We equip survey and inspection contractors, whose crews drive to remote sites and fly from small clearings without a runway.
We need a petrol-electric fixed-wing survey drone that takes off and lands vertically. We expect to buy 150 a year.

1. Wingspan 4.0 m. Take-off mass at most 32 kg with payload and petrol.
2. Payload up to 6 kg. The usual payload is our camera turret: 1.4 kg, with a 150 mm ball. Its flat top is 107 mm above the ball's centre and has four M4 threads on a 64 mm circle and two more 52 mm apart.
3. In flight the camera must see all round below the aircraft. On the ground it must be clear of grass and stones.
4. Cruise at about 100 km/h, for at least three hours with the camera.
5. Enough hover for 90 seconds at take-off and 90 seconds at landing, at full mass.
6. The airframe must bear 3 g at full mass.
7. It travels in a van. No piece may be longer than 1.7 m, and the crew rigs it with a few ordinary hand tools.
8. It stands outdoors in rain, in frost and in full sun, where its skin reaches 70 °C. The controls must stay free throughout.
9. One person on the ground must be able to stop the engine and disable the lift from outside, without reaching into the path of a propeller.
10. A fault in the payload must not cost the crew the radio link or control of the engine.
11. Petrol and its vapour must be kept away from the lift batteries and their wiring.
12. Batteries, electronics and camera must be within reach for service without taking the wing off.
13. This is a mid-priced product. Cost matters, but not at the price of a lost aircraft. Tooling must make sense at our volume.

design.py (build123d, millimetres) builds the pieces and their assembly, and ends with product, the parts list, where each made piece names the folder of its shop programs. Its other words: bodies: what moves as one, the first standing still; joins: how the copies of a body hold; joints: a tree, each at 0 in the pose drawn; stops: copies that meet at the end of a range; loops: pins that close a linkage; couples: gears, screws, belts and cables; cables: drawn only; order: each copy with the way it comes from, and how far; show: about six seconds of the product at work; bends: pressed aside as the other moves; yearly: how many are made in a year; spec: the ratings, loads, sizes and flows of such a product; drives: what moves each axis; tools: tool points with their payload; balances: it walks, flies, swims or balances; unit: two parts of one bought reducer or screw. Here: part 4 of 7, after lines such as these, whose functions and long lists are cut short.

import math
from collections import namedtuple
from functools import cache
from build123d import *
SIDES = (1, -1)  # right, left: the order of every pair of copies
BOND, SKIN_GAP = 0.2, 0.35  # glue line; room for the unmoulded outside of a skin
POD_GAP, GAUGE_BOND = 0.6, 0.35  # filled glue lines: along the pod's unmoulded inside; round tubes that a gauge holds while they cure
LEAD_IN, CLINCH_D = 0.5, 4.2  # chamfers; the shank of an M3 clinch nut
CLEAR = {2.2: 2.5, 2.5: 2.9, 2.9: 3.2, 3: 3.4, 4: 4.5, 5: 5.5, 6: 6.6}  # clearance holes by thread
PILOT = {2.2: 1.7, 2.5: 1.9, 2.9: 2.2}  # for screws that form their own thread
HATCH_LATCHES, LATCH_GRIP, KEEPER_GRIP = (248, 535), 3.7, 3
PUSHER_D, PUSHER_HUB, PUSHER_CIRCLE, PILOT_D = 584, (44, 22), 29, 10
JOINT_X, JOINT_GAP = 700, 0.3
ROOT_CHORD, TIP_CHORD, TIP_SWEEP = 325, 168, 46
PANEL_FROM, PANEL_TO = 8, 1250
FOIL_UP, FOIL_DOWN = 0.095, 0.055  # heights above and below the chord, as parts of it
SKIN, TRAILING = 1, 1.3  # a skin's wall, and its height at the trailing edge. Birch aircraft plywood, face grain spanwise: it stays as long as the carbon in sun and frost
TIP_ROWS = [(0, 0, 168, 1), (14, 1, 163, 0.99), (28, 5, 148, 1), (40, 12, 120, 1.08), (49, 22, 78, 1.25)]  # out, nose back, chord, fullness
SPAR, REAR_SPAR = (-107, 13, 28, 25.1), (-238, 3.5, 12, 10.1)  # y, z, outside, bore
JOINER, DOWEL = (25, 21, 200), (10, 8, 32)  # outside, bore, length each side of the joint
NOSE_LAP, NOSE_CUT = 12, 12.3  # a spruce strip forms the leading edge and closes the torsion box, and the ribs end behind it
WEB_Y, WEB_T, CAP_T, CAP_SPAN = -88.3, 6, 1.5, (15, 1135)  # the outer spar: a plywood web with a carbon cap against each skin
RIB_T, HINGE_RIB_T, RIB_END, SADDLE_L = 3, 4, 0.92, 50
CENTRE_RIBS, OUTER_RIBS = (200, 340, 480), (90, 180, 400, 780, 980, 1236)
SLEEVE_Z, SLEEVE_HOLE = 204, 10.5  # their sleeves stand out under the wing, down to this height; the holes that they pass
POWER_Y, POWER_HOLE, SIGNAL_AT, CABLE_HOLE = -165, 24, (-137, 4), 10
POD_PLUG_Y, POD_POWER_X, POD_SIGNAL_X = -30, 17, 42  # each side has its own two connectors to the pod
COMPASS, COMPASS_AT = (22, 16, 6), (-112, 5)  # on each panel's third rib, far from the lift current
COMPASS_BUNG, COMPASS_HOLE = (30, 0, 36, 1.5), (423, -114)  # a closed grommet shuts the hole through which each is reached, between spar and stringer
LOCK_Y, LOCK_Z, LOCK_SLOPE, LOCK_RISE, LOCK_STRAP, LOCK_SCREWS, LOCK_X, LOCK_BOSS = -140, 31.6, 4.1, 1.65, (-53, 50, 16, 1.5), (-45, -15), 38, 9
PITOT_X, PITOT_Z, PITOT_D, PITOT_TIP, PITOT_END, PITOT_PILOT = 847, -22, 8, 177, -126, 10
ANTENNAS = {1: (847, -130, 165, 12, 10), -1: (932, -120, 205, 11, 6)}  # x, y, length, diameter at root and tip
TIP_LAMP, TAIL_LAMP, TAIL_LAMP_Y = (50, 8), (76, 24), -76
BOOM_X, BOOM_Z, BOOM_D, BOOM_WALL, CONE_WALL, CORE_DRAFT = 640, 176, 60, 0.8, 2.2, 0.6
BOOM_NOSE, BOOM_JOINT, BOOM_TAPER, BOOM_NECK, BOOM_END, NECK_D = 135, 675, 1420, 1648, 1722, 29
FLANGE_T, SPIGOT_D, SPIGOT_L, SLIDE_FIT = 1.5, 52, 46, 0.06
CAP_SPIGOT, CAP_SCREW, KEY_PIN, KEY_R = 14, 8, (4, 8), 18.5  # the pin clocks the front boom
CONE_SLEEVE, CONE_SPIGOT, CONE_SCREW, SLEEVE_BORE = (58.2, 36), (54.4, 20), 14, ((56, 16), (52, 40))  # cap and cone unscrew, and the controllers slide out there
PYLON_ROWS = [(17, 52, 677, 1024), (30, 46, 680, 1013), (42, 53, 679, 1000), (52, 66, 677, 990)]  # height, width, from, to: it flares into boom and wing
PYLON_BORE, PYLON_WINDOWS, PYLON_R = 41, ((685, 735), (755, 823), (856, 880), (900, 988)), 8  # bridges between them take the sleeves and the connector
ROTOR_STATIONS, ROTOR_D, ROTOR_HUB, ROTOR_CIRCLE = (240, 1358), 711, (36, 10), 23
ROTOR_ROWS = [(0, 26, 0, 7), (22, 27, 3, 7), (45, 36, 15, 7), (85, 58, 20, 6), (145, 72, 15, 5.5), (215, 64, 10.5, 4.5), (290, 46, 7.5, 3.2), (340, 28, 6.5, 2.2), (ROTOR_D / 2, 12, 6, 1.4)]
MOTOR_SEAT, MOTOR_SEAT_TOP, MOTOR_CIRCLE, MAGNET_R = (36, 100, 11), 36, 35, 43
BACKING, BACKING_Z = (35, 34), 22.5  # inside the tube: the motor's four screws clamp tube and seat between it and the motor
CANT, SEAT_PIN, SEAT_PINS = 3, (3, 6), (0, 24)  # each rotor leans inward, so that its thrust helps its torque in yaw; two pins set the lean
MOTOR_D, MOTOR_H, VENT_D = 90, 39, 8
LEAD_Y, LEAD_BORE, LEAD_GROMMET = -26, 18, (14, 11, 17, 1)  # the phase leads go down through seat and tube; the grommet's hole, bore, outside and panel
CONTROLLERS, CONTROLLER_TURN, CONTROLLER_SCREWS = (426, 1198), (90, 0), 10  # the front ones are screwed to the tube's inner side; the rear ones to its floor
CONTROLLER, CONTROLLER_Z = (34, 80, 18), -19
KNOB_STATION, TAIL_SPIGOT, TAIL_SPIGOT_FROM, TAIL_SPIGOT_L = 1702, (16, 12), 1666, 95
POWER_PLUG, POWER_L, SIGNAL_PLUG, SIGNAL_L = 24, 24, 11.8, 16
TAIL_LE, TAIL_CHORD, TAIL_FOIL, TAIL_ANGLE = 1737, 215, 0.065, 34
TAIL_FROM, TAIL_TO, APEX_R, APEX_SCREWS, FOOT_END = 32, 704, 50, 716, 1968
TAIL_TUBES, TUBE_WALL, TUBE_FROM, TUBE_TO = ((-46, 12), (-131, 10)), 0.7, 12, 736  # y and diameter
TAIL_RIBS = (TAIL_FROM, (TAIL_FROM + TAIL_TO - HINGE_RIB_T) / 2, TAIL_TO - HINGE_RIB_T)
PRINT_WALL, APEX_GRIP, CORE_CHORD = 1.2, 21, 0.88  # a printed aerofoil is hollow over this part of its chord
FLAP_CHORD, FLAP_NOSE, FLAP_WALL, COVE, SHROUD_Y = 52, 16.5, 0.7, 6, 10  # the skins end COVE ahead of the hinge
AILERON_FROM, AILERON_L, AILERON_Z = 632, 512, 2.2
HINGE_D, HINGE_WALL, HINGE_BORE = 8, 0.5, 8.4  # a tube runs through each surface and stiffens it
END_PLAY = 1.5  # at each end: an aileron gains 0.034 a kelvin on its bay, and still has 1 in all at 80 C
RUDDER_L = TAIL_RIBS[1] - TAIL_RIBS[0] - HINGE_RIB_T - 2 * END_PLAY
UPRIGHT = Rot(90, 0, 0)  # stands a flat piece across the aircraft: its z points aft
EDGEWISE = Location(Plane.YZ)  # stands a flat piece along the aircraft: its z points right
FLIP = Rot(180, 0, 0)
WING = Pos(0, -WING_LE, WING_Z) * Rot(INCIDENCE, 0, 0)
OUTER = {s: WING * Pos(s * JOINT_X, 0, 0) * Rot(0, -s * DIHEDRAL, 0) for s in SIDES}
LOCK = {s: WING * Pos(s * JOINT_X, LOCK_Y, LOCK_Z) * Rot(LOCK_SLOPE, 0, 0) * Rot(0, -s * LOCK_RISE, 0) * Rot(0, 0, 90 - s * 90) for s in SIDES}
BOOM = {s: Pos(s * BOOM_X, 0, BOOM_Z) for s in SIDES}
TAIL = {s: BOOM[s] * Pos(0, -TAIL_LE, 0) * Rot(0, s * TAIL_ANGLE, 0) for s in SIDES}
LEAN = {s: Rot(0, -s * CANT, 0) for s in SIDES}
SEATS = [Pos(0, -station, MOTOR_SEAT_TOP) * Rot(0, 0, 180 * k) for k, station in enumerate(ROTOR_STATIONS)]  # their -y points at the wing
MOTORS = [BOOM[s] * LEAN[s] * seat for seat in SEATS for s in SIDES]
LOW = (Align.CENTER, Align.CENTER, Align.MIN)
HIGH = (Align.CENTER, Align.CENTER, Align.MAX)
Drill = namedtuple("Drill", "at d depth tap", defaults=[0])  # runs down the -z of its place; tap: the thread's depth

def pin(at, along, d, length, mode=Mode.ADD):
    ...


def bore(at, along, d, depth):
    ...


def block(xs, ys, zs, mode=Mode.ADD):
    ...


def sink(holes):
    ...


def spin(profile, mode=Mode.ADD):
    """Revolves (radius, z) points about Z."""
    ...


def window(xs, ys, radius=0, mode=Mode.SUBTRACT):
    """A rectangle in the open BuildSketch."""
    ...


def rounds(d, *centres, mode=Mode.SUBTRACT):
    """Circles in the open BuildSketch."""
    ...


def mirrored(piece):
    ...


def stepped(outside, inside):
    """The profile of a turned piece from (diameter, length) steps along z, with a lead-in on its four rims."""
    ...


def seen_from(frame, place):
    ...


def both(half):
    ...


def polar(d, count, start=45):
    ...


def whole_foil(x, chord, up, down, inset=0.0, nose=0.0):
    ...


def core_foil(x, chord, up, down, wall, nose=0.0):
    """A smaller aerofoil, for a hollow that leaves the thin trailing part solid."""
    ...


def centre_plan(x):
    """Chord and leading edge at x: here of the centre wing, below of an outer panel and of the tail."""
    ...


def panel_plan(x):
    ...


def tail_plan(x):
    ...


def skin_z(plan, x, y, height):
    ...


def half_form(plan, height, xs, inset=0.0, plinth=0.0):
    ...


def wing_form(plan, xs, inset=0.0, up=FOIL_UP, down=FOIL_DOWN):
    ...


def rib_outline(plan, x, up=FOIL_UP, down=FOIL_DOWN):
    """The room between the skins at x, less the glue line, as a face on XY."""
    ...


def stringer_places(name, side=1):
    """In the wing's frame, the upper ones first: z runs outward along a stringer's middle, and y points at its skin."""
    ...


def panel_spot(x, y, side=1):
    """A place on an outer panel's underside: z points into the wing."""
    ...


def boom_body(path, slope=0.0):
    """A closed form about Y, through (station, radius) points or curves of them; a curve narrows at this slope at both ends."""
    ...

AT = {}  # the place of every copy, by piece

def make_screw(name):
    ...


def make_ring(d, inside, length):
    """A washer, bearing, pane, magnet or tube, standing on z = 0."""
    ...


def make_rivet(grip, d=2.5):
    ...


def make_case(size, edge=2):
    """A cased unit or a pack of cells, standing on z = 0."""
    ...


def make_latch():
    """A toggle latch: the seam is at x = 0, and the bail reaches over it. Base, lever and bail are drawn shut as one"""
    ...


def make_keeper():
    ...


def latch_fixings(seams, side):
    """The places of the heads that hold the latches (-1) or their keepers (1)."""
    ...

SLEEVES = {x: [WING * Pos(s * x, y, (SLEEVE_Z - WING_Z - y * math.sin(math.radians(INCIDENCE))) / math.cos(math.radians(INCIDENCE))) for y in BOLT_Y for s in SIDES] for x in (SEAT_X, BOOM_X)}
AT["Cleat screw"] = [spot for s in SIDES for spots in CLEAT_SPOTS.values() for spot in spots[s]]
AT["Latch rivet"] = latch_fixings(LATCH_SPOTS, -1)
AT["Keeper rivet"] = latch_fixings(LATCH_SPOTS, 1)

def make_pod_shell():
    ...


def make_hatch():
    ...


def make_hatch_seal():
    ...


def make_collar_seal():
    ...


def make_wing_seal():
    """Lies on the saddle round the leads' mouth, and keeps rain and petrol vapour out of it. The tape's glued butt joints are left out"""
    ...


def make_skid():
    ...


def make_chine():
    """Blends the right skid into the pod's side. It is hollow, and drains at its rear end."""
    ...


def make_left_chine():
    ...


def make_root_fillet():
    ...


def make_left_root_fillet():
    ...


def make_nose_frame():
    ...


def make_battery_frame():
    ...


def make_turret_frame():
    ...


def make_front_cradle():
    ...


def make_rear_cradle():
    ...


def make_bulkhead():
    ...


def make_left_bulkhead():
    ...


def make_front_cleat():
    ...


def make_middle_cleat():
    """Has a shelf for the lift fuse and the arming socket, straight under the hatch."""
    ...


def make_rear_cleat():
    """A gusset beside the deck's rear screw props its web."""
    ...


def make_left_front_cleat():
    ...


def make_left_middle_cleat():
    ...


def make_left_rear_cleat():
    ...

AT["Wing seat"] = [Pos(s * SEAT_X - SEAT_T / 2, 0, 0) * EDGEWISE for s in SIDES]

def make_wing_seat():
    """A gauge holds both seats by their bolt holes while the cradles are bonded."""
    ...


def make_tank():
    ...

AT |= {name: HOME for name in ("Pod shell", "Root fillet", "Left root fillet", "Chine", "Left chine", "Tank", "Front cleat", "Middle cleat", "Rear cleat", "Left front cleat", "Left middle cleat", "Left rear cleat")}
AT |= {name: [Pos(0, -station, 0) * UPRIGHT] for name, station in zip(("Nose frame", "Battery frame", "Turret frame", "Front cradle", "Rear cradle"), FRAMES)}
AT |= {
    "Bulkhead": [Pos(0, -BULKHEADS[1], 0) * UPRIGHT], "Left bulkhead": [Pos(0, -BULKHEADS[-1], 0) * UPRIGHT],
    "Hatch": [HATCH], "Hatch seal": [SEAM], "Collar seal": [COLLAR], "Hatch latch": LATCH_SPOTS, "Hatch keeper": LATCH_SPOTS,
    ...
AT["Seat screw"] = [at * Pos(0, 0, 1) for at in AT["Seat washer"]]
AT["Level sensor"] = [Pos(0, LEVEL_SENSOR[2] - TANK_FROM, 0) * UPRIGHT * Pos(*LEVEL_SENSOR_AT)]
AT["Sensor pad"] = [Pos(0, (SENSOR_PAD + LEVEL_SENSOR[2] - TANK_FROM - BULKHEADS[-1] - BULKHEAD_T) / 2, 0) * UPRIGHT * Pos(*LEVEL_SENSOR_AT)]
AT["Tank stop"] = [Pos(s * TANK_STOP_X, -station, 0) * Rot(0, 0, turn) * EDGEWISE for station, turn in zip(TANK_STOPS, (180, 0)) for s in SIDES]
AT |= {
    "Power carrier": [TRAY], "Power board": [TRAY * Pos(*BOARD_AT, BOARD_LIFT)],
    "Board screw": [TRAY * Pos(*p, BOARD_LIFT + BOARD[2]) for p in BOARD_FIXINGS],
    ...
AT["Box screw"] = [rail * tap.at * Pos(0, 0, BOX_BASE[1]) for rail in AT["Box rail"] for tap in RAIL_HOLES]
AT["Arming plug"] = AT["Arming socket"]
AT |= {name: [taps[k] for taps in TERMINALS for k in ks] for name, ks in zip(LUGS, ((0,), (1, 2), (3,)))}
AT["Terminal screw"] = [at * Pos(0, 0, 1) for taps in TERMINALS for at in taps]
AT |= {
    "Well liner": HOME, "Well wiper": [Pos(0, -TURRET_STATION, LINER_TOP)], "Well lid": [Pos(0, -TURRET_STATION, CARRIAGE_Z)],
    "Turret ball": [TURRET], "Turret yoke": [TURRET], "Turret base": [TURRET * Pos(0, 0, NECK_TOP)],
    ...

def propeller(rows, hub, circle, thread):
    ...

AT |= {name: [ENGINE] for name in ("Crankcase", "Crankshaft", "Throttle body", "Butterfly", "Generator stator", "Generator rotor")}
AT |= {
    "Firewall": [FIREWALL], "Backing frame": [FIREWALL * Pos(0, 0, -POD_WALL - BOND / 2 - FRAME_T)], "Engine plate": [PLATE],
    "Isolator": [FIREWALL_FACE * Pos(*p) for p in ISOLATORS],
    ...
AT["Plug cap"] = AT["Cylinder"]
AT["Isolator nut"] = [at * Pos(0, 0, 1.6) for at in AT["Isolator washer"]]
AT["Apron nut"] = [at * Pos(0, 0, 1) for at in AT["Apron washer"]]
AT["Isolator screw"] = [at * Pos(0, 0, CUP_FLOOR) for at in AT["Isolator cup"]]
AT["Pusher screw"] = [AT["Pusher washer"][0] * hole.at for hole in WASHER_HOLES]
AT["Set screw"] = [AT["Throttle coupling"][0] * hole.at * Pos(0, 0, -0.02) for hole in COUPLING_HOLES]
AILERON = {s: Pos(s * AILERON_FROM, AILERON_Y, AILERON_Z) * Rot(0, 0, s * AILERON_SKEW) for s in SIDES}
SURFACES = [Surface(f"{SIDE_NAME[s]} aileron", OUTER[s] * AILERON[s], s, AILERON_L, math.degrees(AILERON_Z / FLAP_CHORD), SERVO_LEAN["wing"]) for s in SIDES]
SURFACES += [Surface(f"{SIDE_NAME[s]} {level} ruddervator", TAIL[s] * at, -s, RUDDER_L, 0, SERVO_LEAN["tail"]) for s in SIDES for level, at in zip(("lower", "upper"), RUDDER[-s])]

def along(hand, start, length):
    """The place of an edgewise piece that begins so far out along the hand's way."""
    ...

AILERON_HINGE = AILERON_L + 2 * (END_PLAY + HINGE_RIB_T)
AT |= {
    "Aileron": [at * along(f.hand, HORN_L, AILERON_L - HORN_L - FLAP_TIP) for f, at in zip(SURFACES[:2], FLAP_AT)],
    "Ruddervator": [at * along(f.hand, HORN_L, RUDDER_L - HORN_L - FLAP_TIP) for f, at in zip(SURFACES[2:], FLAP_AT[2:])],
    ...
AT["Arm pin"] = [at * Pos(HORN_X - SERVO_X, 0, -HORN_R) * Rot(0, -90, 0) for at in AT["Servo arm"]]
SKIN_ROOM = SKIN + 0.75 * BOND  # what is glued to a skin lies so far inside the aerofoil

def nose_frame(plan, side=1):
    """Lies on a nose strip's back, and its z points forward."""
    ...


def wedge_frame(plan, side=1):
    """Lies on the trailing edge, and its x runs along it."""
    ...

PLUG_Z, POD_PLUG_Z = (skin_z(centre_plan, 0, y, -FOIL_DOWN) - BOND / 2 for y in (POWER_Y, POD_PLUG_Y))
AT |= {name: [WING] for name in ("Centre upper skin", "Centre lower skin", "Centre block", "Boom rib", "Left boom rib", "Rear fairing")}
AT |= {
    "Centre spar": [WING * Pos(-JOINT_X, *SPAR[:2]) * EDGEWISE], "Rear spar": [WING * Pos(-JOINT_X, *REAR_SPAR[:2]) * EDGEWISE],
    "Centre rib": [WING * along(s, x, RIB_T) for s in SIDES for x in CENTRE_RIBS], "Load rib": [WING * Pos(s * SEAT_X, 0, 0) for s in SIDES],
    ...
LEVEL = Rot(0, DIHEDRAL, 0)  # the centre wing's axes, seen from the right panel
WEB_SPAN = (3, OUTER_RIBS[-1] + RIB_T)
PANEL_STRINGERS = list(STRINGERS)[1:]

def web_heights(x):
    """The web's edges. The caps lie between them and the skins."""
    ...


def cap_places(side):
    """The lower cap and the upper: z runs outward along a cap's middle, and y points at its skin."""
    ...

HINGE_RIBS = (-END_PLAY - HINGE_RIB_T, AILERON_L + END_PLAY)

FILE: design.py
@cache
def make_root_rib():
    """Takes up the dihedral, and holds joiner, dowel, connector and the lock's insert. Joiner and dowel are bonded while they stand in the centre wing's gauge."""
    low, high = web_heights(0)
    with BuildPart() as rib:
        add(wing_form(panel_plan, (PANEL_FROM - 2, PANEL_FROM + 6), SKIN + BOND))
        block((0, 50), (panel_plan(PANEL_FROM + 6)[1] - NOSE_CUT, -RIB_END * ROOT_CHORD), both(50), Mode.INTERSECT)
        add(wing_form(panel_plan, (-4, PANEL_FROM - BOND)))
        block((PANEL_FROM, LOCK_X + 2), (LOCK_Y - 4, LOCK_Y + 4), (16, 26))
        with Locations(seen_from(OUTER[1], LOCK[1]) * Pos(LOCK_X, 0, 0)):
            Cylinder(LOCK_BOSS / 2, 13, align=HIGH)
            Cylinder(2.5, 9, align=HIGH, mode=Mode.SUBTRACT)
        with Locations(LEVEL):
            pin((4, *REAR_SPAR[:2]), (1, 0, 0), DOWEL[0] + 5, DOWEL[2] - 4)
            pin((4, *SIGNAL_AT), (1, 0, 0), SIGNAL_PLUG + 5, SIGNAL_L - 3)
            block((-20, JOINT_GAP), (20, -400), both(60), Mode.SUBTRACT)
            for (y, z), d in ((SPAR[:2], JOINER[0] + GAUGE_BOND), (REAR_SPAR[:2], DOWEL[0] + GAUGE_BOND), (SIGNAL_AT, SIGNAL_PLUG + BOND)):
                bore((0, y, z), (1, 0, 0), d, 34)
        block((WEB_SPAN[0] - BOND, 20), (WEB_Y + BOND / 2, WEB_Y - WEB_T - 0.5), (low - BOND, high + BOND), Mode.SUBTRACT)
        with BuildSketch(LEVEL * Plane.YZ.offset(JOINT_GAP + 1.5).location):
            add(Plane.YZ.to_local_coords(Face(core_foil(0, ROOT_CHORD, FOIL_UP, FOIL_DOWN, 4.5, -NOSE_LAP + 2))))
            for ys in ((WEB_Y + 4, LOCK_Y - 8), (REAR_SPAR[0] + 9, -ROOT_CHORD)):
                window(ys, both(50))
        extrude(amount=16, mode=Mode.SUBTRACT)
    return rib.part


@cache
def make_left_root_rib():
    return mirrored(make_root_rib())


@cache
def make_joiner_saddle():
    """Hands the load at the joiner's outer end over to the spar's face."""
    xs, face = (OUTER_RIBS[1] - SADDLE_L, OUTER_RIBS[1] - BOND), WEB_Y - WEB_T - BOND / 2
    with BuildPart() as saddle:
        block(xs, (face, SPAR[0]), (-20, web_heights(xs[1])[1]))
        with Locations(LEVEL):
            pin((xs[0] - 9, *SPAR[:2]), (1, 0, 0), JOINER[0] + 6, SADDLE_L + 18)
            bore((0, *SPAR[:2]), (1, 0, 0), JOINER[0] + BOND, 2 * JOINER[2])
            block((0, 2 * JOINER[2]), (0, SPAR[0]), (SPAR[1] - 6.5, SPAR[1] + 6.5), Mode.SUBTRACT)
        block(xs, (face, -ROOT_CHORD), (-14.8, 50), Mode.INTERSECT)
    return saddle.part


@cache
def make_left_joiner_saddle():
    return mirrored(make_joiner_saddle())


TIP_END = PANEL_TO + BOND + TIP_ROWS[-1][0]
TIP_LAMP_AT = Pos(TIP_END, -TIP_SWEEP - TIP_ROWS[-1][1] - 30, 1.9)


@cache
def make_wing_tip():
    with BuildPart() as tip:
        add(Solid.make_loft([whole_foil(PANEL_TO + BOND + out, chord, FOIL_UP * full, FOIL_DOWN * full, 0, -TIP_SWEEP - back) for out, back, chord, full in TIP_ROWS]))
        with BuildSketch(Plane.YZ.offset(PANEL_TO + 1)):
            add(rib_outline(panel_plan, PANEL_TO + 1))
            window((-TIP_SWEEP - NOSE_CUT, -TIP_SWEEP - 0.85 * TIP_CHORD), both(50), mode=Mode.INTERSECT)
        extrude(amount=-9)
        add(Solid.make_loft([core_foil(PANEL_TO + 2 + out, chord, FOIL_UP * full, FOIL_DOWN * full, 1.6, -TIP_SWEEP - back) for out, back, chord, full in TIP_ROWS[:-1]], ruled=True), mode=Mode.SUBTRACT)
        with BuildSketch(Plane.YZ.offset(PANEL_TO - 8)):
            window((-66, -150), (-3.5, 8), 5, Mode.ADD)
        extrude(amount=12, mode=Mode.SUBTRACT)
        with BuildSketch(TIP_LAMP_AT * EDGEWISE):
            SlotOverall(TIP_LAMP[0] + BOND, TIP_LAMP[1] + BOND)
        extrude(amount=-6, mode=Mode.SUBTRACT)
        bore(TIP_LAMP_AT.position, (-1, 0, 0), 5, 25)
    return tip.part


@cache
def make_left_wing_tip():
    return mirrored(make_wing_tip())


@cache
def make_lamp(size, height):
    with BuildPart() as lamp:
        with BuildSketch():
            SlotOverall(*size)
        extrude(amount=height)
        fillet(lamp.edges().group_by(Axis.Z)[-1], 3)
    return lamp.part


@cache
def make_pitot_mount():
    """Under the left panel; x = 0 is the probe's plane."""
    with BuildPart() as mount:
        with BuildSketch(Plane.XY.offset(PITOT_Z)):
            with Locations((0, PITOT_END + 8)):
                SlotOverall(56, 12, rotation=90)
        extrude(amount=20)
        pin((0, PITOT_END + 42, PITOT_Z), (0, -1, 0), 14, 60)
        add(half_form(panel_plan, -FOIL_DOWN, (PITOT_X - 20, PITOT_X + 20), -0.75 * BOND, 6).moved(Pos(-PITOT_X, 0, 0)), mode=Mode.SUBTRACT)
        pin((0, PITOT_END - 8, PITOT_Z), (0, 0, 1), PITOT_PILOT - BOND, -PITOT_Z - 8)
        bore((0, PITOT_END, PITOT_Z), (0, 1, 0), PITOT_D + BOND, 50)
        bore((0, PITOT_END - 12, PITOT_Z), (0, 1, 0), 6, 13)
        bore((0, PITOT_END - 8, PITOT_Z - 1), (0, 0, 1), 7, 20)
    return mirrored(mount.part)


@cache
def make_pitot():
    """Heated, with its airspeed sensor inside."""
    length = PITOT_TIP - PITOT_END
    with BuildPart() as pitot:
        spin([(0, 0), (PITOT_D / 2, 0), (PITOT_D / 2, length - 8), (1.8, length), (1, length), (1, length - 30), (0, length - 30)])
    return pitot.part


@cache
def make_antenna_socket():
    """SMA bulkhead socket: its flange is glued inside the skin."""
    with BuildPart() as socket:
        spin([(0, -7), (3.175, -7), (3.175, 0), (3.7, 0), (3.7, SKIN_ROOM), (7, SKIN_ROOM), (7, 3), (3, 3), (3, 7), (0, 7)])
    return socket.part


@cache
def make_rod_antenna(side):
    length, root, tip = ANTENNAS[side][2:]
    with BuildPart() as antenna:
        spin([(0, -length), (tip / 2 - 1, -length), (tip / 2, 2 - length), (root / 2, -24), (root / 2, -0.5), (3.175, -0.5), (3.175, -8), (0, -8)])
    return antenna.part


def across(side, y, thickness):
    """The place of a spanwise flat piece whose front face is at y."""
    return Pos(0, y, 0) * UPRIGHT if side > 0 else Pos(0, y - thickness, 0) * Rot(0, 0, 180) * UPRIGHT


RIB_NAMES = ("First rib", "Second rib", "Third rib", "Fourth rib", "Fifth rib", "Tip rib")
AT |= {name: [OUTER[1]] for name in ("Right upper skin", "Right lower skin", "Root rib", "Joiner saddle", "Wing tip")}
AT |= {name: [OUTER[-1]] for name in ("Left upper skin", "Left lower skin", "Left root rib", "Left joiner saddle", "Left wing tip")}
AT |= {name: [OUTER[s] * along(s, x, RIB_T) for s in SIDES] for name, x in zip(RIB_NAMES, OUTER_RIBS)}
AT |= {name: [OUTER[s] * AILERON[s] * along(s, x, HINGE_RIB_T) for s in SIDES] for name, x in zip(("Inner hinge rib", "Outer hinge rib"), HINGE_RIBS)}
AT |= {
    **{name: [OUTER[s] * at for s in SIDES for at in stringer_places(name, s)] for name in PANEL_STRINGERS},
    "Nose strip": [OUTER[1] * nose_frame(panel_plan)], "Left nose strip": [OUTER[-1] * nose_frame(panel_plan, -1)],
    "Compass": [OUTER[s] * Pos(0, *COMPASS_AT) * along(s, OUTER_RIBS[2] + RIB_T, COMPASS[2]) for s in SIDES],
    "Compass bung": [OUTER[s] * panel_spot(*COMPASS_HOLE, s) * FLIP * Pos(0, 0, 0.15) for s in SIDES],
    "Outer spar": [OUTER[s] * across(s, WEB_Y, WEB_T) for s in SIDES], "Spar cap": [OUTER[s] * at for s in SIDES for at in cap_places(s)],
    "Trailing strip": [OUTER[s] * wedge_frame(panel_plan, s) * along(s, PANEL_FROM + 1, AILERON_FROM - PANEL_FROM - 1) for s in SIDES],
    "Aileron shroud": [OUTER[s] * AILERON[s] * across(s, SHROUD_Y + RIB_T, RIB_T) for s in SIDES],
    "Aileron hinge": [OUTER[s] * AILERON[s] * along(s, HINGE_RIBS[0], AILERON_HINGE) for s in SIDES],
    "Joiner": [WING * Pos(s * JOINT_X - JOINER[2], *SPAR[:2]) * EDGEWISE for s in SIDES],
    "Dowel": [WING * Pos(s * JOINT_X - DOWEL[2], *REAR_SPAR[:2]) * EDGEWISE for s in SIDES],
    "Green lamp": [OUTER[1] * TIP_LAMP_AT * EDGEWISE * Pos(0, 0, -6)],
    "Red lamp": [OUTER[-1] * Pos(-TIP_END, *tuple(TIP_LAMP_AT.position)[1:]) * Rot(0, 0, 180) * EDGEWISE * Pos(0, 0, -6)],
    "Pitot mount": [OUTER[-1] * Pos(-PITOT_X, 0, 0)], "Pitot": [OUTER[-1] * Pos(-PITOT_X, PITOT_END, PITOT_Z) * Rot(-90, 0, 0)],
    "Antenna socket": [OUTER[s] * panel_spot(*ANTENNAS[s][:2], s) for s in SIDES],
}
AT |= {"Video antenna": AT["Antenna socket"][:1], "Data antenna": AT["Antenna socket"][1:]}

# ================================================================ booms and lift rotors

LINER_D, NECK_BORE_D = BOOM_D - 2 * BOOM_WALL - 1.5 * BOND, 23.8  # what is bonded into a tube; the bore of the cone's neck
SPIGOT_FROM, RING_L, RING_BORE, PLUG_FLOOR, TAIL_SOCKET_FROM = BOOM_JOINT - 35, 34, 42, 4, 1652
RING_WEB, RING_SKIRT, RING_LAND, GLUE_GROOVE = 14, 53, 4, (4, 1.5)  # the length that takes the threads, and the bore beside it; the land outside each groove; its width and depth
GLUE_HOLES = {-90: 3, 90: 2}  # by degrees round the right tube: each groove is filled from the inner side, and has its witness opposite. They are left full of glue, flush and touched up
SPIGOT_BORES = [(55.5, 21), (49.6, BOOM_JOINT - SPIGOT_FROM + SPIGOT_L - 21 - PLUG_FLOOR), (POWER_PLUG + BOND, PLUG_FLOOR)]
SPIGOT_PROFILE = stepped([(LINER_D, BOOM_JOINT - SPIGOT_FROM - FLANGE_T), (BOOM_D, FLANGE_T), (SPIGOT_D - SLIDE_FIT, SPIGOT_L)], SPIGOT_BORES)
SOCKET_PROFILE = stepped([(BOOM_D, FLANGE_T), (LINER_D, SPIGOT_L + 0.5 + PLUG_FLOOR - FLANGE_T)], [(SPIGOT_D, SPIGOT_L + 0.5), (POWER_PLUG + BOND, PLUG_FLOOR)])
RING_END, SKIRT = [(LINER_D, RING_LAND), (LINER_D - 2 * GLUE_GROOVE[1], GLUE_GROOVE[0])], (RING_SKIRT, (RING_L - RING_WEB) / 2)
RING_PROFILE = stepped([*RING_END, (LINER_D, RING_L - 2 * (RING_LAND + GLUE_GROOVE[0])), *RING_END[::-1]], [SKIRT, (RING_BORE, RING_WEB), SKIRT])
TAIL_SOCKET_PROFILE = stepped([(NECK_BORE_D - BOND, BOOM_END - TAIL_SOCKET_FROM - FLANGE_T), (NECK_D, FLANGE_T)], [(SIGNAL_PLUG + BOND, TAIL_SPIGOT_FROM - TAIL_SOCKET_FROM - 0.5), (TAIL_SPIGOT[0] + 0.1, BOOM_END - TAIL_SPIGOT_FROM + 0.5)])
CONE_SLEEVE_PROFILE = stepped([CONE_SLEEVE, CONE_SPIGOT], SLEEVE_BORE)
ON_BOOM = {name: Pos(0, -station, 0) * UPRIGHT for name, station in (
    ("Boom spigot", SPIGOT_FROM), ("Boom socket", BOOM_JOINT), ("Cone sleeve", BOOM_TAPER - CONE_SLEEVE[1]), ("Tail socket", TAIL_SOCKET_FROM), ("Tail spigot", TAIL_SPIGOT_FROM))}
BOOM_LATCHES = [Location(Plane((v * (BOOM_D / 2 + 0.05), -BOOM_JOINT, 0), x_dir=(0, 1, 0), z_dir=(v, 0, 0))) for v in SIDES]
LATCH_SCREWS = {v: latch_fixings(BOOM_LATCHES, v) for v in SIDES}  # 1: the keepers'
BOOM_SLEEVES = [seen_from(BOOM[1], at) for at in SLEEVES[BOOM_X][::2]]
CAP_STATION = BOOM_NOSE + BOOM_D / 2


def boom_spot(station, angle):
    """A place on the tube, so far round from its top: z points out."""
    return Pos(0, -station, 0) * Rot(0, angle, 0) * Pos(0, 0, BOOM_D / 2 + 0.05)


CAP_FIXING, CONE_FIXINGS = boom_spot(CAP_STATION + CAP_SCREW, 180), [boom_spot(BOOM_TAPER - CONE_SCREW, angle) for angle in (60, 180, 300)]
RINGS = [Pos(0, at.position.Y + RING_L / 2, 0) * UPRIGHT for at in BOOM_SLEEVES]  # one under each of the boom's bolts
RING_FIXINGS = {s: [boom_spot(-at.position.Y, -90 * s) for at in BOOM_SLEEVES] for s in SIDES}  # on the inner side; a ring fits either boom
GROOVE_STATIONS = [v * ((RING_L - GLUE_GROOVE[0]) / 2 - RING_LAND) - at.position.Y for at in BOOM_SLEEVES for v in SIDES]
BOOM_PLUG = seen_from(BOOM[1], WING * Pos(BOOM_X, POWER_Y, PLUG_Z))
KNOB = Pos(0, -KNOB_STATION, NECK_D / 2 + 0.05)
SPIGOT_HOLES = [Drill(seen_from(ON_BOOM["Boom spigot"], at * Pos(0, 0, -2)), 2.5, 8, 8) for at in LATCH_SCREWS[1]]
KEY = Pos(0, -BOOM_JOINT - SPIGOT_L, KEY_R) * UPRIGHT
KEY_SEAT = Drill(seen_from(ON_BOOM["Boom spigot"], KEY), KEY_PIN[0], KEY_PIN[1] / 2)
SOCKET_HOLES = [Drill(seen_from(ON_BOOM["Boom socket"], at * Pos(0, 0, -2)), 2.5, 6, 6) for at in LATCH_SCREWS[-1]]
SOCKET_HOLES += [Drill(seen_from(ON_BOOM["Boom socket"], KEY * FLIP), KEY_PIN[0] + 0.2, PLUG_FLOOR + 1)]
RING_HOLES = [Drill(seen_from(RINGS[0], at), d, 11, 11) for at, d in ((BOOM_SLEEVES[0] * Pos(0, 0, 1.5), 5), (RING_FIXINGS[1][0], 3), (RING_FIXINGS[-1][0], 3))]
RING_FACE = Drill(seen_from(RINGS[0], BOOM_SLEEVES[0] * Pos(0, 0, 2)), 11, 2)  # a spot face for the sleeve
CONE_SLEEVE_HOLES = [Drill(seen_from(ON_BOOM["Cone sleeve"], at), 3, 5, 5) for at in CONE_FIXINGS]
TAIL_SOCKET_HOLES = [Drill(seen_from(ON_BOOM["Tail socket"], KNOB * Pos(0, 0, -2)), 4, 7, 7)]
TAIL_SPIGOT_HOLES = [Drill(seen_from(ON_BOOM["Tail spigot"], KNOB * Pos(0, 0, -6)), 4.2, 5)]
CRADLE_AT = {s: [Pos(0, -station, 0) * Rot(0, s * turn, 0) for station, turn in zip(CONTROLLERS, CONTROLLER_TURN)] for s in SIDES}
CONTROLLER_FIXINGS = {s: [[at * boom_spot(v * CONTROLLER_SCREWS, 180) for v in SIDES] for at in CRADLE_AT[s]] for s in SIDES}
MOTOR_FIXINGS = polar(MOTOR_CIRCLE, 4)
CROWN = Pos(0, 0, BOOM_D / 2 - MOTOR_SEAT_TOP)  # the tube's top, seen from a seat
TUBE_ENDS = (CAP_STATION + BOND / 2, BOOM_JOINT - FLANGE_T - BOND / 2), (BOOM_JOINT + FLANGE_T + BOND / 2, BOOM_TAPER - BOND / 2)

def boom_holes(k, side=1):
    """The front boom's (0) or the rear boom's (1). A key reaches the motor's screws through the four vents."""
    crown = LEAN[side] * SEATS[k] * CROWN
    holes = [Drill(crown * Pos(*p), CLEAR[4], 8) for p in MOTOR_FIXINGS] + [Drill(crown * Pos(*p, -BOOM_D) * FLIP, VENT_D, 10) for p in MOTOR_FIXINGS]
    holes += [Drill(crown * Pos(0, y), SEAT_PIN[0] + 0.1, 3) for y in SEAT_PINS] + [Drill(crown * Pos(0, LEAD_Y), LEAD_GROMMET[0], 5)]
    holes += [Drill(at, CLEAR[3], 6) for at in CONTROLLER_FIXINGS[side][k]] + [Drill(at, CLEAR[2.5], 6) for at in LATCH_SCREWS[1 - 2 * k]]
    if not k:
        return [*holes, Drill(CAP_FIXING, CLEAR[2.9], 4)]
    holes += [Drill(at * Pos(0, 0, 4), SLEEVE_HOLE, 7) for at in BOOM_SLEEVES] + [Drill(BOOM_PLUG, POWER_PLUG + 0.5, 10)]
    holes += [Drill(boom_spot(station, side * angle), d, 4) for station in GROOVE_STATIONS for angle, d in GLUE_HOLES.items()]
    return holes + [Drill(at, CLEAR[3], 4) for at in (*RING_FIXINGS[side], *CONE_FIXINGS)]


def boom_tube(k):
    start, end = TUBE_ENDS[k]
    with BuildPart() as boom:
        pin((0, -start, 0), (0, -1, 0), BOOM_D, end - start)
        bore((0, -start, 0), (0, -1, 0), BOOM_D - 2 * BOOM_WALL, end - start)
        sink(boom_holes(k))
    return boom.part


@cache
def make_front_boom():
    return boom_tube(0)


@cache
def make_rear_boom():
    return boom_tube(1)


@cache
def make_left_front_boom():
    return mirrored(make_front_boom())


@cache
def make_left_rear_boom():
    return mirrored(make_rear_boom())


@cache
def make_boom_cap():
    """The boom's round nose: z points forward from the tube's end."""
    room = LINER_D / 2 - PRINT_WALL
    with BuildPart() as cap:
        Sphere(BOOM_D / 2, arc_size1=0, align=None)
        spin([(0, 0), (LINER_D / 2, 0), (LINER_D / 2, LEAD_IN - CAP_SPIGOT), (LINER_D / 2 - LEAD_IN, -CAP_SPIGOT), (0, -CAP_SPIGOT)])
        Sphere(room, arc_size1=0, align=None, mode=Mode.SUBTRACT)
        bore((0, 0, 0), (0, 0, -1), 2 * room, CAP_SPIGOT)
        pin((0, room + 0.5, -CAP_SCREW), (0, -1, 0), 8, 5)
        bore((0, BOOM_D / 2, -CAP_SCREW), (0, -1, 0), PILOT[2.9], 9)
    return cap.part


CONE_TO = BOOM_END - FLANGE_T - BOND / 2
CONE_WAIST = (TAIL_SOCKET_FROM + CONE_TO) / 2  # the bore is drafted from both ends to here, and glue fills the draft
CONE_HOLES = [Drill(KNOB, CLEAR[4], 5)]


def cone_body():
    """The cone's outside: the taper and the neck."""
    return boom_body([[(BOOM_TAPER, 0)], [(BOOM_TAPER, BOOM_D / 2), (BOOM_NECK, NECK_D / 2)], [(CONE_TO, NECK_D / 2)], [(CONE_TO, 0)]])


def cone_rooms():
    """Its inside, ahead of the waist and behind it. The core follows the taper's curve, so the wall is even."""
    slope = math.tan(math.radians(CORE_DRAFT))
    in_neck = lambda station: (station, NECK_BORE_D / 2 + abs(station - CONE_WAIST) * slope)
    front = [[(BOOM_TAPER, 0)], [(BOOM_TAPER, BOOM_D / 2 - CONE_WALL), in_neck(BOOM_NECK)], [in_neck(CONE_WAIST)], [(CONE_WAIST, 0)]]
    rear = [[(CONE_WAIST, 0)], [in_neck(CONE_WAIST)], [in_neck(CONE_TO)], [(CONE_TO, 0)]]
    return [boom_body(room, slope) for room in (front, rear)]


@cache
def make_boom_cone():
    """Slims the rear tube down to the tail's socket."""
    with BuildPart() as cone:
        add(cone_body())
        add(cone_rooms(), mode=Mode.SUBTRACT)
        sink(CONE_HOLES)
    return cone.part


def turned(profile, holes, seat=None):
    with BuildPart() as piece:
        spin(profile)
        sink(holes)
        if seat:
            sink([seat])
    return piece.part


@cache
def make_boom_spigot():
    return turned(SPIGOT_PROFILE, [*SPIGOT_HOLES, KEY_SEAT])


@cache
def make_boom_socket():
    return turned(SOCKET_PROFILE, SOCKET_HOLES)


@cache
def make_boom_ring():
    """It goes in dry; its screw places it, and a waxed sleeve and bolt shut its thread. Glue is pressed into each groove until it comes out of the witness hole; that is taped over, and more drives it across the lands."""
    return turned(RING_PROFILE, RING_HOLES, RING_FACE)


@cache
def make_cone_sleeve():
    return turned(CONE_SLEEVE_PROFILE, CONE_SLEEVE_HOLES)


@cache
def make_tail_socket():
    return turned(TAIL_SOCKET_PROFILE, TAIL_SOCKET_HOLES)


@cache
def make_pylon():
    """Blends the boom into the wing's underside."""
    with BuildPart() as pylon:
        for z, width, start, end in PYLON_ROWS:
            with BuildSketch(Plane.XY.offset(z)):
                with Locations((0, -(start + end) / 2)):
                    SlotOverall(end - start, width, rotation=90)
        loft()
        with BuildSketch():
            for start, end in PYLON_WINDOWS:
                window(both(PYLON_BORE / 2), (-start, -end), PYLON_R, Mode.ADD)
            start, end = PYLON_WINDOWS[0][0], PYLON_WINDOWS[-1][1]
            with Locations((0, -(start + end) / 2)):
                SlotOverall(end - start, PYLON_BORE, rotation=90, mode=Mode.INTERSECT)
        extrude(amount=BOOM_D, mode=Mode.SUBTRACT)
        add(half_form(centre_plan, -FOIL_DOWN, both(50), -SKIN_GAP, 30).moved(Pos(0, 0, -BOOM_Z) * WING), mode=Mode.SUBTRACT)
        bore((0, -BOOM_JOINT, 0), (0, -1, 0), BOOM_D + BOND, 400)
        sink([Drill(at * Pos(0, 0, 20), SLEEVE_HOLE, 30) for at in BOOM_SLEEVES] + [Drill(BOOM_PLUG * Pos(0, 0, 5), POWER_PLUG + BOND, 20)])
    return pylon.part


SEAT_TROUGH = BOOM_D + BOND
MAGNET, MAGNET_DEPTH, BELL_MAGNET, BELL_MAGNET_Z = (8, 10), 3, (8, 3), 8  # the parking magnets stand 1 under their mates in the bell's rim


@cache
def make_motor_seat():
    """Its top face is z = 0; the trough is pinned and bedded in glue on the boom, and the motor's screws pass through it."""
    width, length, height = MOTOR_SEAT
    with BuildPart() as seat:
        with BuildSketch():
            SlotOverall(length, width, rotation=90)
            rounds(CLEAR[4], *MOTOR_FIXINGS)
            rounds(LEAD_BORE, (0, LEAD_Y))
            rounds(SEAT_PIN[0], *[(0, y) for y in SEAT_PINS])
        extrude(amount=-height)
        bore((0, length, -MOTOR_SEAT_TOP), (0, -1, 0), SEAT_TROUGH, 2 * length)
        for v in SIDES:
            bore((0, v * MAGNET_R, 0), (0, 0, -1), MAGNET[0] + 0.1, MAGNET_DEPTH)
    return seat.part


BACKING_HOLES = [Drill(Pos(x, BACKING_Z, BACKING[1] / 2 + y) * UPRIGHT, CLEAR[4], 8) for x, y in MOTOR_FIXINGS]


@cache
def backing_section():
    with BuildSketch() as section:
        Circle(BOOM_D / 2 - BOOM_WALL - 0.04)
        window(both(BACKING[0] / 2), (BACKING_Z, BOOM_D), mode=Mode.INTERSECT)
    return section.sketch


@cache
def make_motor_backing():
    """Lies under the tube's crown, and gives the screws' heads a flat seat."""
    with BuildPart() as backing:
        extrude(backing_section(), amount=BACKING[1])
        sink(BACKING_HOLES)
    return backing.part


BEARING = (19, 10, 5)  # 6800


@cache
def make_motor_base():
    with BuildPart() as base:
        spin([(9.5, 0), (27, 0), (29, 2), (29, 7), (12, 7), (12, 30), (9.5, 30), (9.5, 25), (8, 25), (8, 7), (9.5, 7)])
        sink([Drill(Pos(*p, 7), 4, 7) for p in MOTOR_FIXINGS])
    return base.part


@cache
def make_motor_stator():
    with BuildPart() as stator:
        with BuildSketch(Plane.XY.offset(12)):
            Circle(40.5)
            rounds(24, (0, 0))
            rounds(14, *polar(42, 6))
            with PolarLocations(36.5, 24):
                Rectangle(11, 2, mode=Mode.SUBTRACT)
        extrude(amount=15)
    return stator.part


@cache
def make_motor_bell():
    r = MOTOR_D / 2
    with BuildPart() as bell:
        spin([(0, 1), (4.98, 1), (4.98, 30.1), (7, 30.1), (7, 32), (41, 32), (41, 9), (r, 9), (r, 32), (r - 3, 35), (16, 35), (16, MOTOR_H), (PILOT_D / 2, MOTOR_H), (PILOT_D / 2, MOTOR_H + 12), (0, MOTOR_H + 12)])
        for x, y in polar(58, 6, 0):
            bore((x, y, 30), (0, 0, 1), 20, 6)
        sink([Drill(Pos(*p, MOTOR_H), 3, 7) for p in polar(ROTOR_CIRCLE, 4)])
        for v in SIDES:
            pin((0, v * MAGNET_R, BELL_MAGNET_Z), (0, 0, 1), BELL_MAGNET[0] + 3, BELL_MAGNET[1] + 0.6)
            bore((0, v * MAGNET_R, BELL_MAGNET_Z), (0, 0, 1), *BELL_MAGNET)
    return bell.part


@cache
def make_ccw_rotor():
    return propeller(ROTOR_ROWS, ROTOR_HUB, ROTOR_CIRCLE, 3)


@cache
def make_cw_rotor():
    return mirrored(make_ccw_rotor())


CLAMP_T = 2


@cache
def make_rotor_clamp():
    with BuildPart() as clamp:
        with BuildSketch():
            Circle(ROTOR_HUB[0] / 2 - 1)
            rounds(PILOT_D + 0.3, (0, 0))
            rounds(CLEAR[3], *polar(ROTOR_CIRCLE, 4))
        extrude(amount=CLAMP_T)
    return clamp.part


@cache
def make_controller():
    width, length, height = CONTROLLER
    with BuildPart() as controller:
        add(make_case(CONTROLLER))
        with Locations(*[(x, 0, height) for x in range(-12, 13, 6)]):
            Box(3, length, 4, align=HIGH, mode=Mode.SUBTRACT)
        for v in SIDES:
            bore((0, v * CONTROLLER_SCREWS, 0), (0, 0, 1), 3, 7)
    return controller.part


CRADLE_HOLES = [Drill(Pos(0, CONTROLLER_Z, CONTROLLER[1] / 2 + v * CONTROLLER_SCREWS) * Rot(-90, 0, 0), CLEAR[3], 11) for v in SIDES]


@cache
def cradle_section():
    half, r, wall = CONTROLLER[0] / 2, BOOM_D / 2 - BOOM_WALL - 0.02, 1.5
    with BuildSketch() as cells:
        Circle(r - wall)
        window(both(half - wall), (CONTROLLER_Z - wall, -r), mode=Mode.INTERSECT)
        window(both(3.2), both(r))
        fillet(cells.vertices(), 0.8)
    with BuildSketch() as section:
        Circle(r)
        window(both(half), (CONTROLLER_Z, -BOOM_D), mode=Mode.INTERSECT)
        fillet(section.vertices().filter_by(lambda corner: abs(corner.X) > half - wall), 0.5)
        add(cells.sketch, mode=Mode.SUBTRACT)
    return section.sketch


@cache
def make_controller_cradle():
    """Leads the controller's heat into the tube, which stands in the rotor's wash. Both faces get heat paste."""
    with BuildPart() as cradle:
        extrude(cradle_section(), amount=CONTROLLER[1])
        sink(CRADLE_HOLES)
    return cradle.part


@cache
def make_tail_knob():
    with BuildPart() as knob:
        with BuildSketch(Plane.XY.offset(9)):
            Circle(9)
            rounds(3, *polar(19, 10))
        extrude(amount=9)
        Cylinder(5.5, 9, align=LOW)
        Cylinder(2, 8.5, align=HIGH)
    return knob.part


ROTOR_AT = [at * Pos(0, 0, MOTOR_H) * Rot(0, 0, 90) for at in MOTORS]  # right front, left front, right rear, left rear
AT |= {name: list(BOOM.values()) for name in ("Boom cone", "Pylon")}
AT |= {"Front boom": [BOOM[1]], "Rear boom": [BOOM[1]], "Left front boom": [BOOM[-1]], "Left rear boom": [BOOM[-1]]}
AT |= {name: [BOOM[s] * at for s in SIDES for at in places] for name, places in (("Cap screw", [CAP_FIXING]), ("Cone screw", CONE_FIXINGS))}
AT |= {name: [BOOM[s] * at for s in SIDES] for name, at in (ON_BOOM | {"Tail knob": KNOB, "Boom cap": Pos(0, -CAP_STATION, 0) * Rot(-90, 0, 0), "Key pin": KEY * Pos(0, 0, -KEY_PIN[1] / 2)}).items()}
AT |= {name: MOTORS for name in ("Motor seat", "Motor base", "Motor stator", "Motor bell")}
AT |= {name: [BOOM[s] * at for s in SIDES for at in BOOM_LATCHES] for name in ("Boom latch", "Boom keeper")}
AT |= {
    "Latch screw": [BOOM[s] * at for v in SIDES for s in SIDES for at in LATCH_SCREWS[v]],
    "Lead grommet": [at * CROWN * Pos(0, LEAD_Y, -0.4) for at in MOTORS], "Seat pin": [at * CROWN * Pos(0, y, -BOOM_WALL) for at in MOTORS for y in SEAT_PINS],
    "Bell magnet": [at * Pos(0, v * MAGNET_R, BELL_MAGNET_Z) for at in MOTORS for v in SIDES],
    "Motor bearing": [at * Pos(0, 0, z) for at in MOTORS for z in (2, 25)],
    "Motor backing": [at * Pos(0, BACKING[1] / 2, -MOTOR_SEAT_TOP) * UPRIGHT for at in MOTORS],
    "Motor screw": [at * Pos(*p, BACKING_Z - MOTOR_SEAT_TOP) * FLIP for at in MOTORS for p in MOTOR_FIXINGS],
    "Parking magnet": [at * Pos(0, v * MAGNET_R, -MAGNET_DEPTH) for at in MOTORS for v in SIDES],
    "CW rotor": [ROTOR_AT[0], ROTOR_AT[3]], "CCW rotor": [ROTOR_AT[1], ROTOR_AT[2]],
    "Rotor clamp": [at * Pos(0, 0, ROTOR_HUB[1]) for at in ROTOR_AT],
    "Rotor screw": [at * Pos(*p, ROTOR_HUB[1] + CLAMP_T) for at in ROTOR_AT for p in polar(ROTOR_CIRCLE, 4)],
    "Controller cradle": [BOOM[s] * CRADLE_AT[s][k] * Pos(0, CONTROLLER[1] / 2, 0) * UPRIGHT for k in range(2) for s in SIDES],
    "Controller": [BOOM[s] * CRADLE_AT[s][k] * Pos(0, 0, CONTROLLER_Z) for k in range(2) for s in SIDES],
    "Controller screw": [BOOM[s] * at for k in range(2) for s in SIDES for at in CONTROLLER_FIXINGS[s][k]],
    "Boom ring": [BOOM[s] * at for s in SIDES for at in RINGS], "Ring screw": [BOOM[s] * at for s in SIDES for at in RING_FIXINGS[s]],
}
# Power connectors: wing to rear booms, rear to front booms, pod to wing. Signal connectors: outer wings, tail, pod to wing
POD_PLUGS = {x: [WING * Pos(s * x, POD_PLUG_Y, POD_PLUG_Z) for s in SIDES] for x in (POD_POWER_X, POD_SIGNAL_X)}
AT["Power plug"] = [WING * Pos(s * BOOM_X, POWER_Y, PLUG_Z) for s in SIDES] + [BOOM[s] * Pos(0, -BOOM_JOINT - SPIGOT_L, 0) * Rot(-90, 0, 0) for s in SIDES] + POD_PLUGS[POD_POWER_X]
AT["Signal plug"] = [WING * Pos(s * JOINT_X, *SIGNAL_AT) * Rot(0, s * 90, 0) for s in SIDES] + AT["Tail spigot"] + POD_PLUGS[POD_SIGNAL_X]
AT |= {"Power socket": AT["Power plug"], "Signal socket": AT["Signal plug"]}

# ================================================================ tail

TAIL_HINGE_Y = FLAP_CHORD - TAIL_CHORD
TAIL_RIB_HOLES = [Drill(Pos(TAIL_HINGE_Y, 0, HINGE_RIB_T), HINGE_D + 0.1, HINGE_RIB_T)]
TUBE_HOLES = [Drill(Pos(0, 7, APEX_SCREWS - TUBE_FROM) * Rot(-90, 0, 0), CLEAR[3], 14)]
APEX = Pos(0, -TAIL_LE, BOOM_Z + BOOM_X * math.tan(math.radians(TAIL_ANGLE)) - APEX_R * (1 / math.cos(math.radians(TAIL_ANGLE)) - 1))
APEX_BEND = BOOM_X / math.cos(math.radians(TAIL_ANGLE)) - APEX_R * math.tan(math.radians(TAIL_ANGLE))
LAMP_FLOOR = 8


@cache
def make_tail_rib():
    with BuildPart() as rib:
        with BuildSketch():
            add(rib_outline(tail_plan, 0, TAIL_FOIL, TAIL_FOIL))
            window((-NOSE_CUT, TAIL_HINGE_Y), both(50), mode=Mode.INTERSECT)
            rounds(15, (TAIL_HINGE_Y, 0), mode=Mode.ADD)
            for y, d in TAIL_TUBES:
                rounds(d + BOND, (y, 0))
            window((-57, -84), both(9.5), 6)
            rounds(12, (-24, 0))
        extrude(amount=HINGE_RIB_T)
        sink(TAIL_RIB_HOLES)
    return rib.part


@cache
def make_tail_shroud():
    half = skin_z(tail_plan, 0, TAIL_HINGE_Y + SHROUD_Y, TAIL_FOIL) - SKIN - BOND
    with BuildPart() as shroud:
        with BuildSketch():
            window((BOND - END_PLAY, RUDDER_L + END_PLAY - BOND), both(half), mode=Mode.ADD)
        extrude(amount=RIB_T)
    return shroud.part


def tail_tube(d):
    with BuildPart() as tube:
        Cylinder(d / 2, TUBE_TO - TUBE_FROM, align=LOW)
        Hole(d / 2 - TUBE_WALL)
        sink(TUBE_HOLES)
    return tube.part


@cache
def make_tail_spar():
    return tail_tube(TAIL_TUBES[0][1])


@cache
def make_tail_rear_spar():
    return tail_tube(TAIL_TUBES[1][1])


@cache
def make_tail_spigot():
    with BuildPart() as spigot:
        Cylinder(TAIL_SPIGOT[0] / 2, TAIL_SPIGOT_L, align=LOW)
        Hole(TAIL_SPIGOT[1] / 2)
        sink(TAIL_SPIGOT_HOLES)
    return spigot.part


@cache
def make_left_tail_foot():
    """Continues the boom, and carries the panel's two spars."""
    front, end, seat = BOOM_END - TAIL_LE, FOOT_END - TAIL_LE, TAIL_SPIGOT_FROM + TAIL_SPIGOT_L - TAIL_LE
    with BuildPart() as room:
        add(boom_body([[(seat + 2, 0)], [(seat + 2, 13.6)], [(60, 14)], [(150, 11.8)], [(end - 9.5, 7.8)], [(end - 9.5, 0)]]))
        extrude(Face(core_foil(0, TAIL_CHORD, TAIL_FOIL, TAIL_FOIL, 1.6)), amount=TAIL_FROM, dir=(1, 0, 0))
        block((-20, NECK_D / 2), (0, -seat - 2), both(20), Mode.SUBTRACT)
        for y, d in TAIL_TUBES:
            block((TUBE_FROM - 2, TAIL_FROM), (y - d / 2 - 2, y + d / 2 + 2), both(20), Mode.SUBTRACT)
            block((-20, TUBE_FROM), (y - 2, y + 2), both(20), Mode.SUBTRACT)
    with BuildPart() as foot:
        add(boom_body([[(front, 0)], [(front, NECK_D / 2), (60, 15.6), (150, 13.5), (end - 9.5, 9.5)], [(end - 9.5, 9.5), (end - 2.8, 6.7), (end, 0)]]))
        add(wing_form(tail_plan, (2, TAIL_FROM - BOND), 0, TAIL_FOIL, TAIL_FOIL))
        add(room.part, mode=Mode.SUBTRACT)
        bore((0, -front, 0), (0, -1, 0), TAIL_SPIGOT[0] + BOND, seat - front)
        bore((0, -front, 0), (0, -1, 0), 14, 160)
        for y, d in TAIL_TUBES:
            bore((TUBE_FROM, y, 0), (1, 0, 0), d + BOND, TAIL_FROM)
    return foot.part


@cache
def make_right_tail_foot():
    return mirrored(make_left_tail_foot())


def apex_half(inset, start):
    """The apex's left half in the left panel's frame: straight, then bent down to the middle."""
    face = Face(whole_foil(APEX_BEND, TAIL_CHORD, TAIL_FOIL, TAIL_FOIL, inset))
    with BuildPart() as half:
        extrude(face, amount=APEX_BEND - start, dir=(-1, 0, 0))
        revolve(face, Axis((APEX_BEND, 0, -APEX_R), (0, 1, 0)), TAIL_ANGLE)
    return half.part


@cache
def make_apex():
    panel, start = seen_from(APEX, TAIL[-1]), TAIL_TO + BOND
    with BuildPart() as room:
        add(apex_half(PRINT_WALL, start - 1))
        block((start - 2, 800), (-175, -TAIL_CHORD - 9), (-60, 60), Mode.SUBTRACT)
        for y, d in TAIL_TUBES:
            block((start - 2, APEX_BEND - 0.5), (y - d / 2 - 2.5, y + d / 2 + 2.5), both(20), Mode.SUBTRACT)
        with BuildSketch(panel.inverse() * Pos(0, TAIL_LAMP_Y, LAMP_FLOOR - PRINT_WALL)):
            SlotOverall(TAIL_LAMP[0] + 4, TAIL_LAMP[1] + 4, rotation=90)
        extrude(amount=20, mode=Mode.SUBTRACT)
    with BuildPart() as half:
        add(apex_half(0, start))
        add(room.part, mode=Mode.SUBTRACT)
        for y, d in TAIL_TUBES:
            bore((start, y, 0), (1, 0, 0), d + BOND, TUBE_TO - start + 0.5)
            bore((APEX_SCREWS, y, -20), (0, 0, 1), CLEAR[3], 40)
            for v in SIDES:
                bore((APEX_SCREWS, y, v * APEX_GRIP / 2), (0, 0, v), 8.4 - v, 10)
    with BuildPart() as apex:
        add(half.part.moved(panel))
        mirror(about=Plane.YZ)
        with BuildSketch(Pos(0, TAIL_LAMP_Y, LAMP_FLOOR)):
            SlotOverall(TAIL_LAMP[0] + BOND, TAIL_LAMP[1] + BOND, rotation=90)
        extrude(amount=20, mode=Mode.SUBTRACT)
        bore((0, TAIL_LAMP_Y, 0), (0, 0, 1), 12, 10)
    return apex.part

AT |= {
    **{name: [TAIL[1] * Pos(-TAIL_FROM - TAIL_TO, 0, 0) * at, TAIL[-1] * at] for name, at in (("Tail outer skin", Location()), ("Tail nose strip", nose_frame(tail_plan)))},
    "Right tail inner skin": [TAIL[1]], "Left tail inner skin": [TAIL[-1]], "Right tail foot": [TAIL[1]], "Left tail foot": [TAIL[-1]],
    "Tail rib": [TAIL[s] * along(-s, x, HINGE_RIB_T) for s in SIDES for x in TAIL_RIBS],
    "Tail shroud": [f.hinge * across(f.hand, SHROUD_Y + RIB_T, RIB_T) for f in SURFACES[2:]],
    "Tail hinge": [TAIL[s] * Pos(0, TAIL_HINGE_Y, 0) * along(-s, TAIL_FROM, TAIL_TO - TAIL_FROM) for s in SIDES],
    **{name: [TAIL[s] * Pos(-s * TUBE_FROM, y, 0) * Rot(0, 0, 90 + 90 * s) * EDGEWISE for s in SIDES] for name, (y, d) in zip(("Tail spar", "Tail rear spar"), TAIL_TUBES)},
    "Apex": [APEX], "Tail lamp": [APEX * Pos(0, TAIL_LAMP_Y, LAMP_FLOOR) * Rot(0, 0, 90)],
    "Apex screw": [TAIL[s] * Pos(-s * APEX_SCREWS, y, APEX_GRIP / 2) for s in SIDES for y, d in TAIL_TUBES],
}
AT["Apex nut"] = [at * Pos(0, 0, -APEX_GRIP) * FLIP for at in AT["Apex screw"]]


if __name__ == "__main__":
    assembly = Compound(children=[
        *[at * make_screw("Cleat screw") for at in AT["Cleat screw"]],  # Cleat screw
        *[at * make_rivet(LATCH_GRIP) for at in AT["Latch rivet"]],  # Latch rivet
        *[at * make_rivet(KEEPER_GRIP) for at in AT["Keeper rivet"]],  # Keeper rivet
        *[at * make_wing_seat() for at in AT["Wing seat"]],  # Wing seat
        *[at * make_screw("Seat screw") for at in AT["Seat screw"]],  # Seat screw
        *[at * make_ring(12, 4.3, 1) for at in AT["Seat washer"]],  # Seat washer
        *[at * make_pod_shell() for at in AT["Pod shell"]],  # Pod shell
        *[at * make_root_fillet() for at in AT["Root fillet"]],  # Root fillet
        *[at * make_left_root_fillet() for at in AT["Left root fillet"]],  # Left root fillet
        *[at * make_chine() for at in AT["Chine"]],  # Chine
        *[at * make_left_chine() for at in AT["Left chine"]],  # Left chine
        *[at * make_tank() for at in AT["Tank"]],  # Tank
        *[at * make_front_cleat() for at in AT["Front cleat"]],  # Front cleat
        *[at * make_middle_cleat() for at in AT["Middle cleat"]],  # Middle cleat
        *[at * make_rear_cleat() for at in AT["Rear cleat"]],  # Rear cleat
        *[at * make_left_front_cleat() for at in AT["Left front cleat"]],  # Left front cleat
        *[at * make_left_middle_cleat() for at in AT["Left middle cleat"]],  # Left middle cleat
        *[at * make_left_rear_cleat() for at in AT["Left rear cleat"]],  # Left rear cleat
        *[at * make_nose_frame() for at in AT["Nose frame"]],  # Nose frame
        *[at * make_battery_frame() for at in AT["Battery frame"]],  # Battery frame
        *[at * make_turret_frame() for at in AT["Turret frame"]],  # Turret frame
        *[at * make_front_cradle() for at in AT["Front cradle"]],  # Front cradle
        *[at * make_rear_cradle() for at in AT["Rear cradle"]],  # Rear cradle
        *[at * make_bulkhead() for at in AT["Bulkhead"]],  # Bulkhead
        *[at * make_left_bulkhead() for at in AT["Left bulkhead"]],  # Left bulkhead
        *[at * make_hatch() for at in AT["Hatch"]],  # Hatch
        *[at * make_hatch_seal() for at in AT["Hatch seal"]],  # Hatch seal
        *[at * make_collar_seal() for at in AT["Collar seal"]],  # Collar seal
        *[at * make_wing_seal() for at in AT["Wing seal"]],  # Wing seal
        *[at * make_latch() for at in AT["Hatch latch"]],  # Hatch latch
        *[at * make_keeper() for at in AT["Hatch keeper"]],  # Hatch keeper
        *[at * make_skid() for at in AT["Skid"]],  # Skid
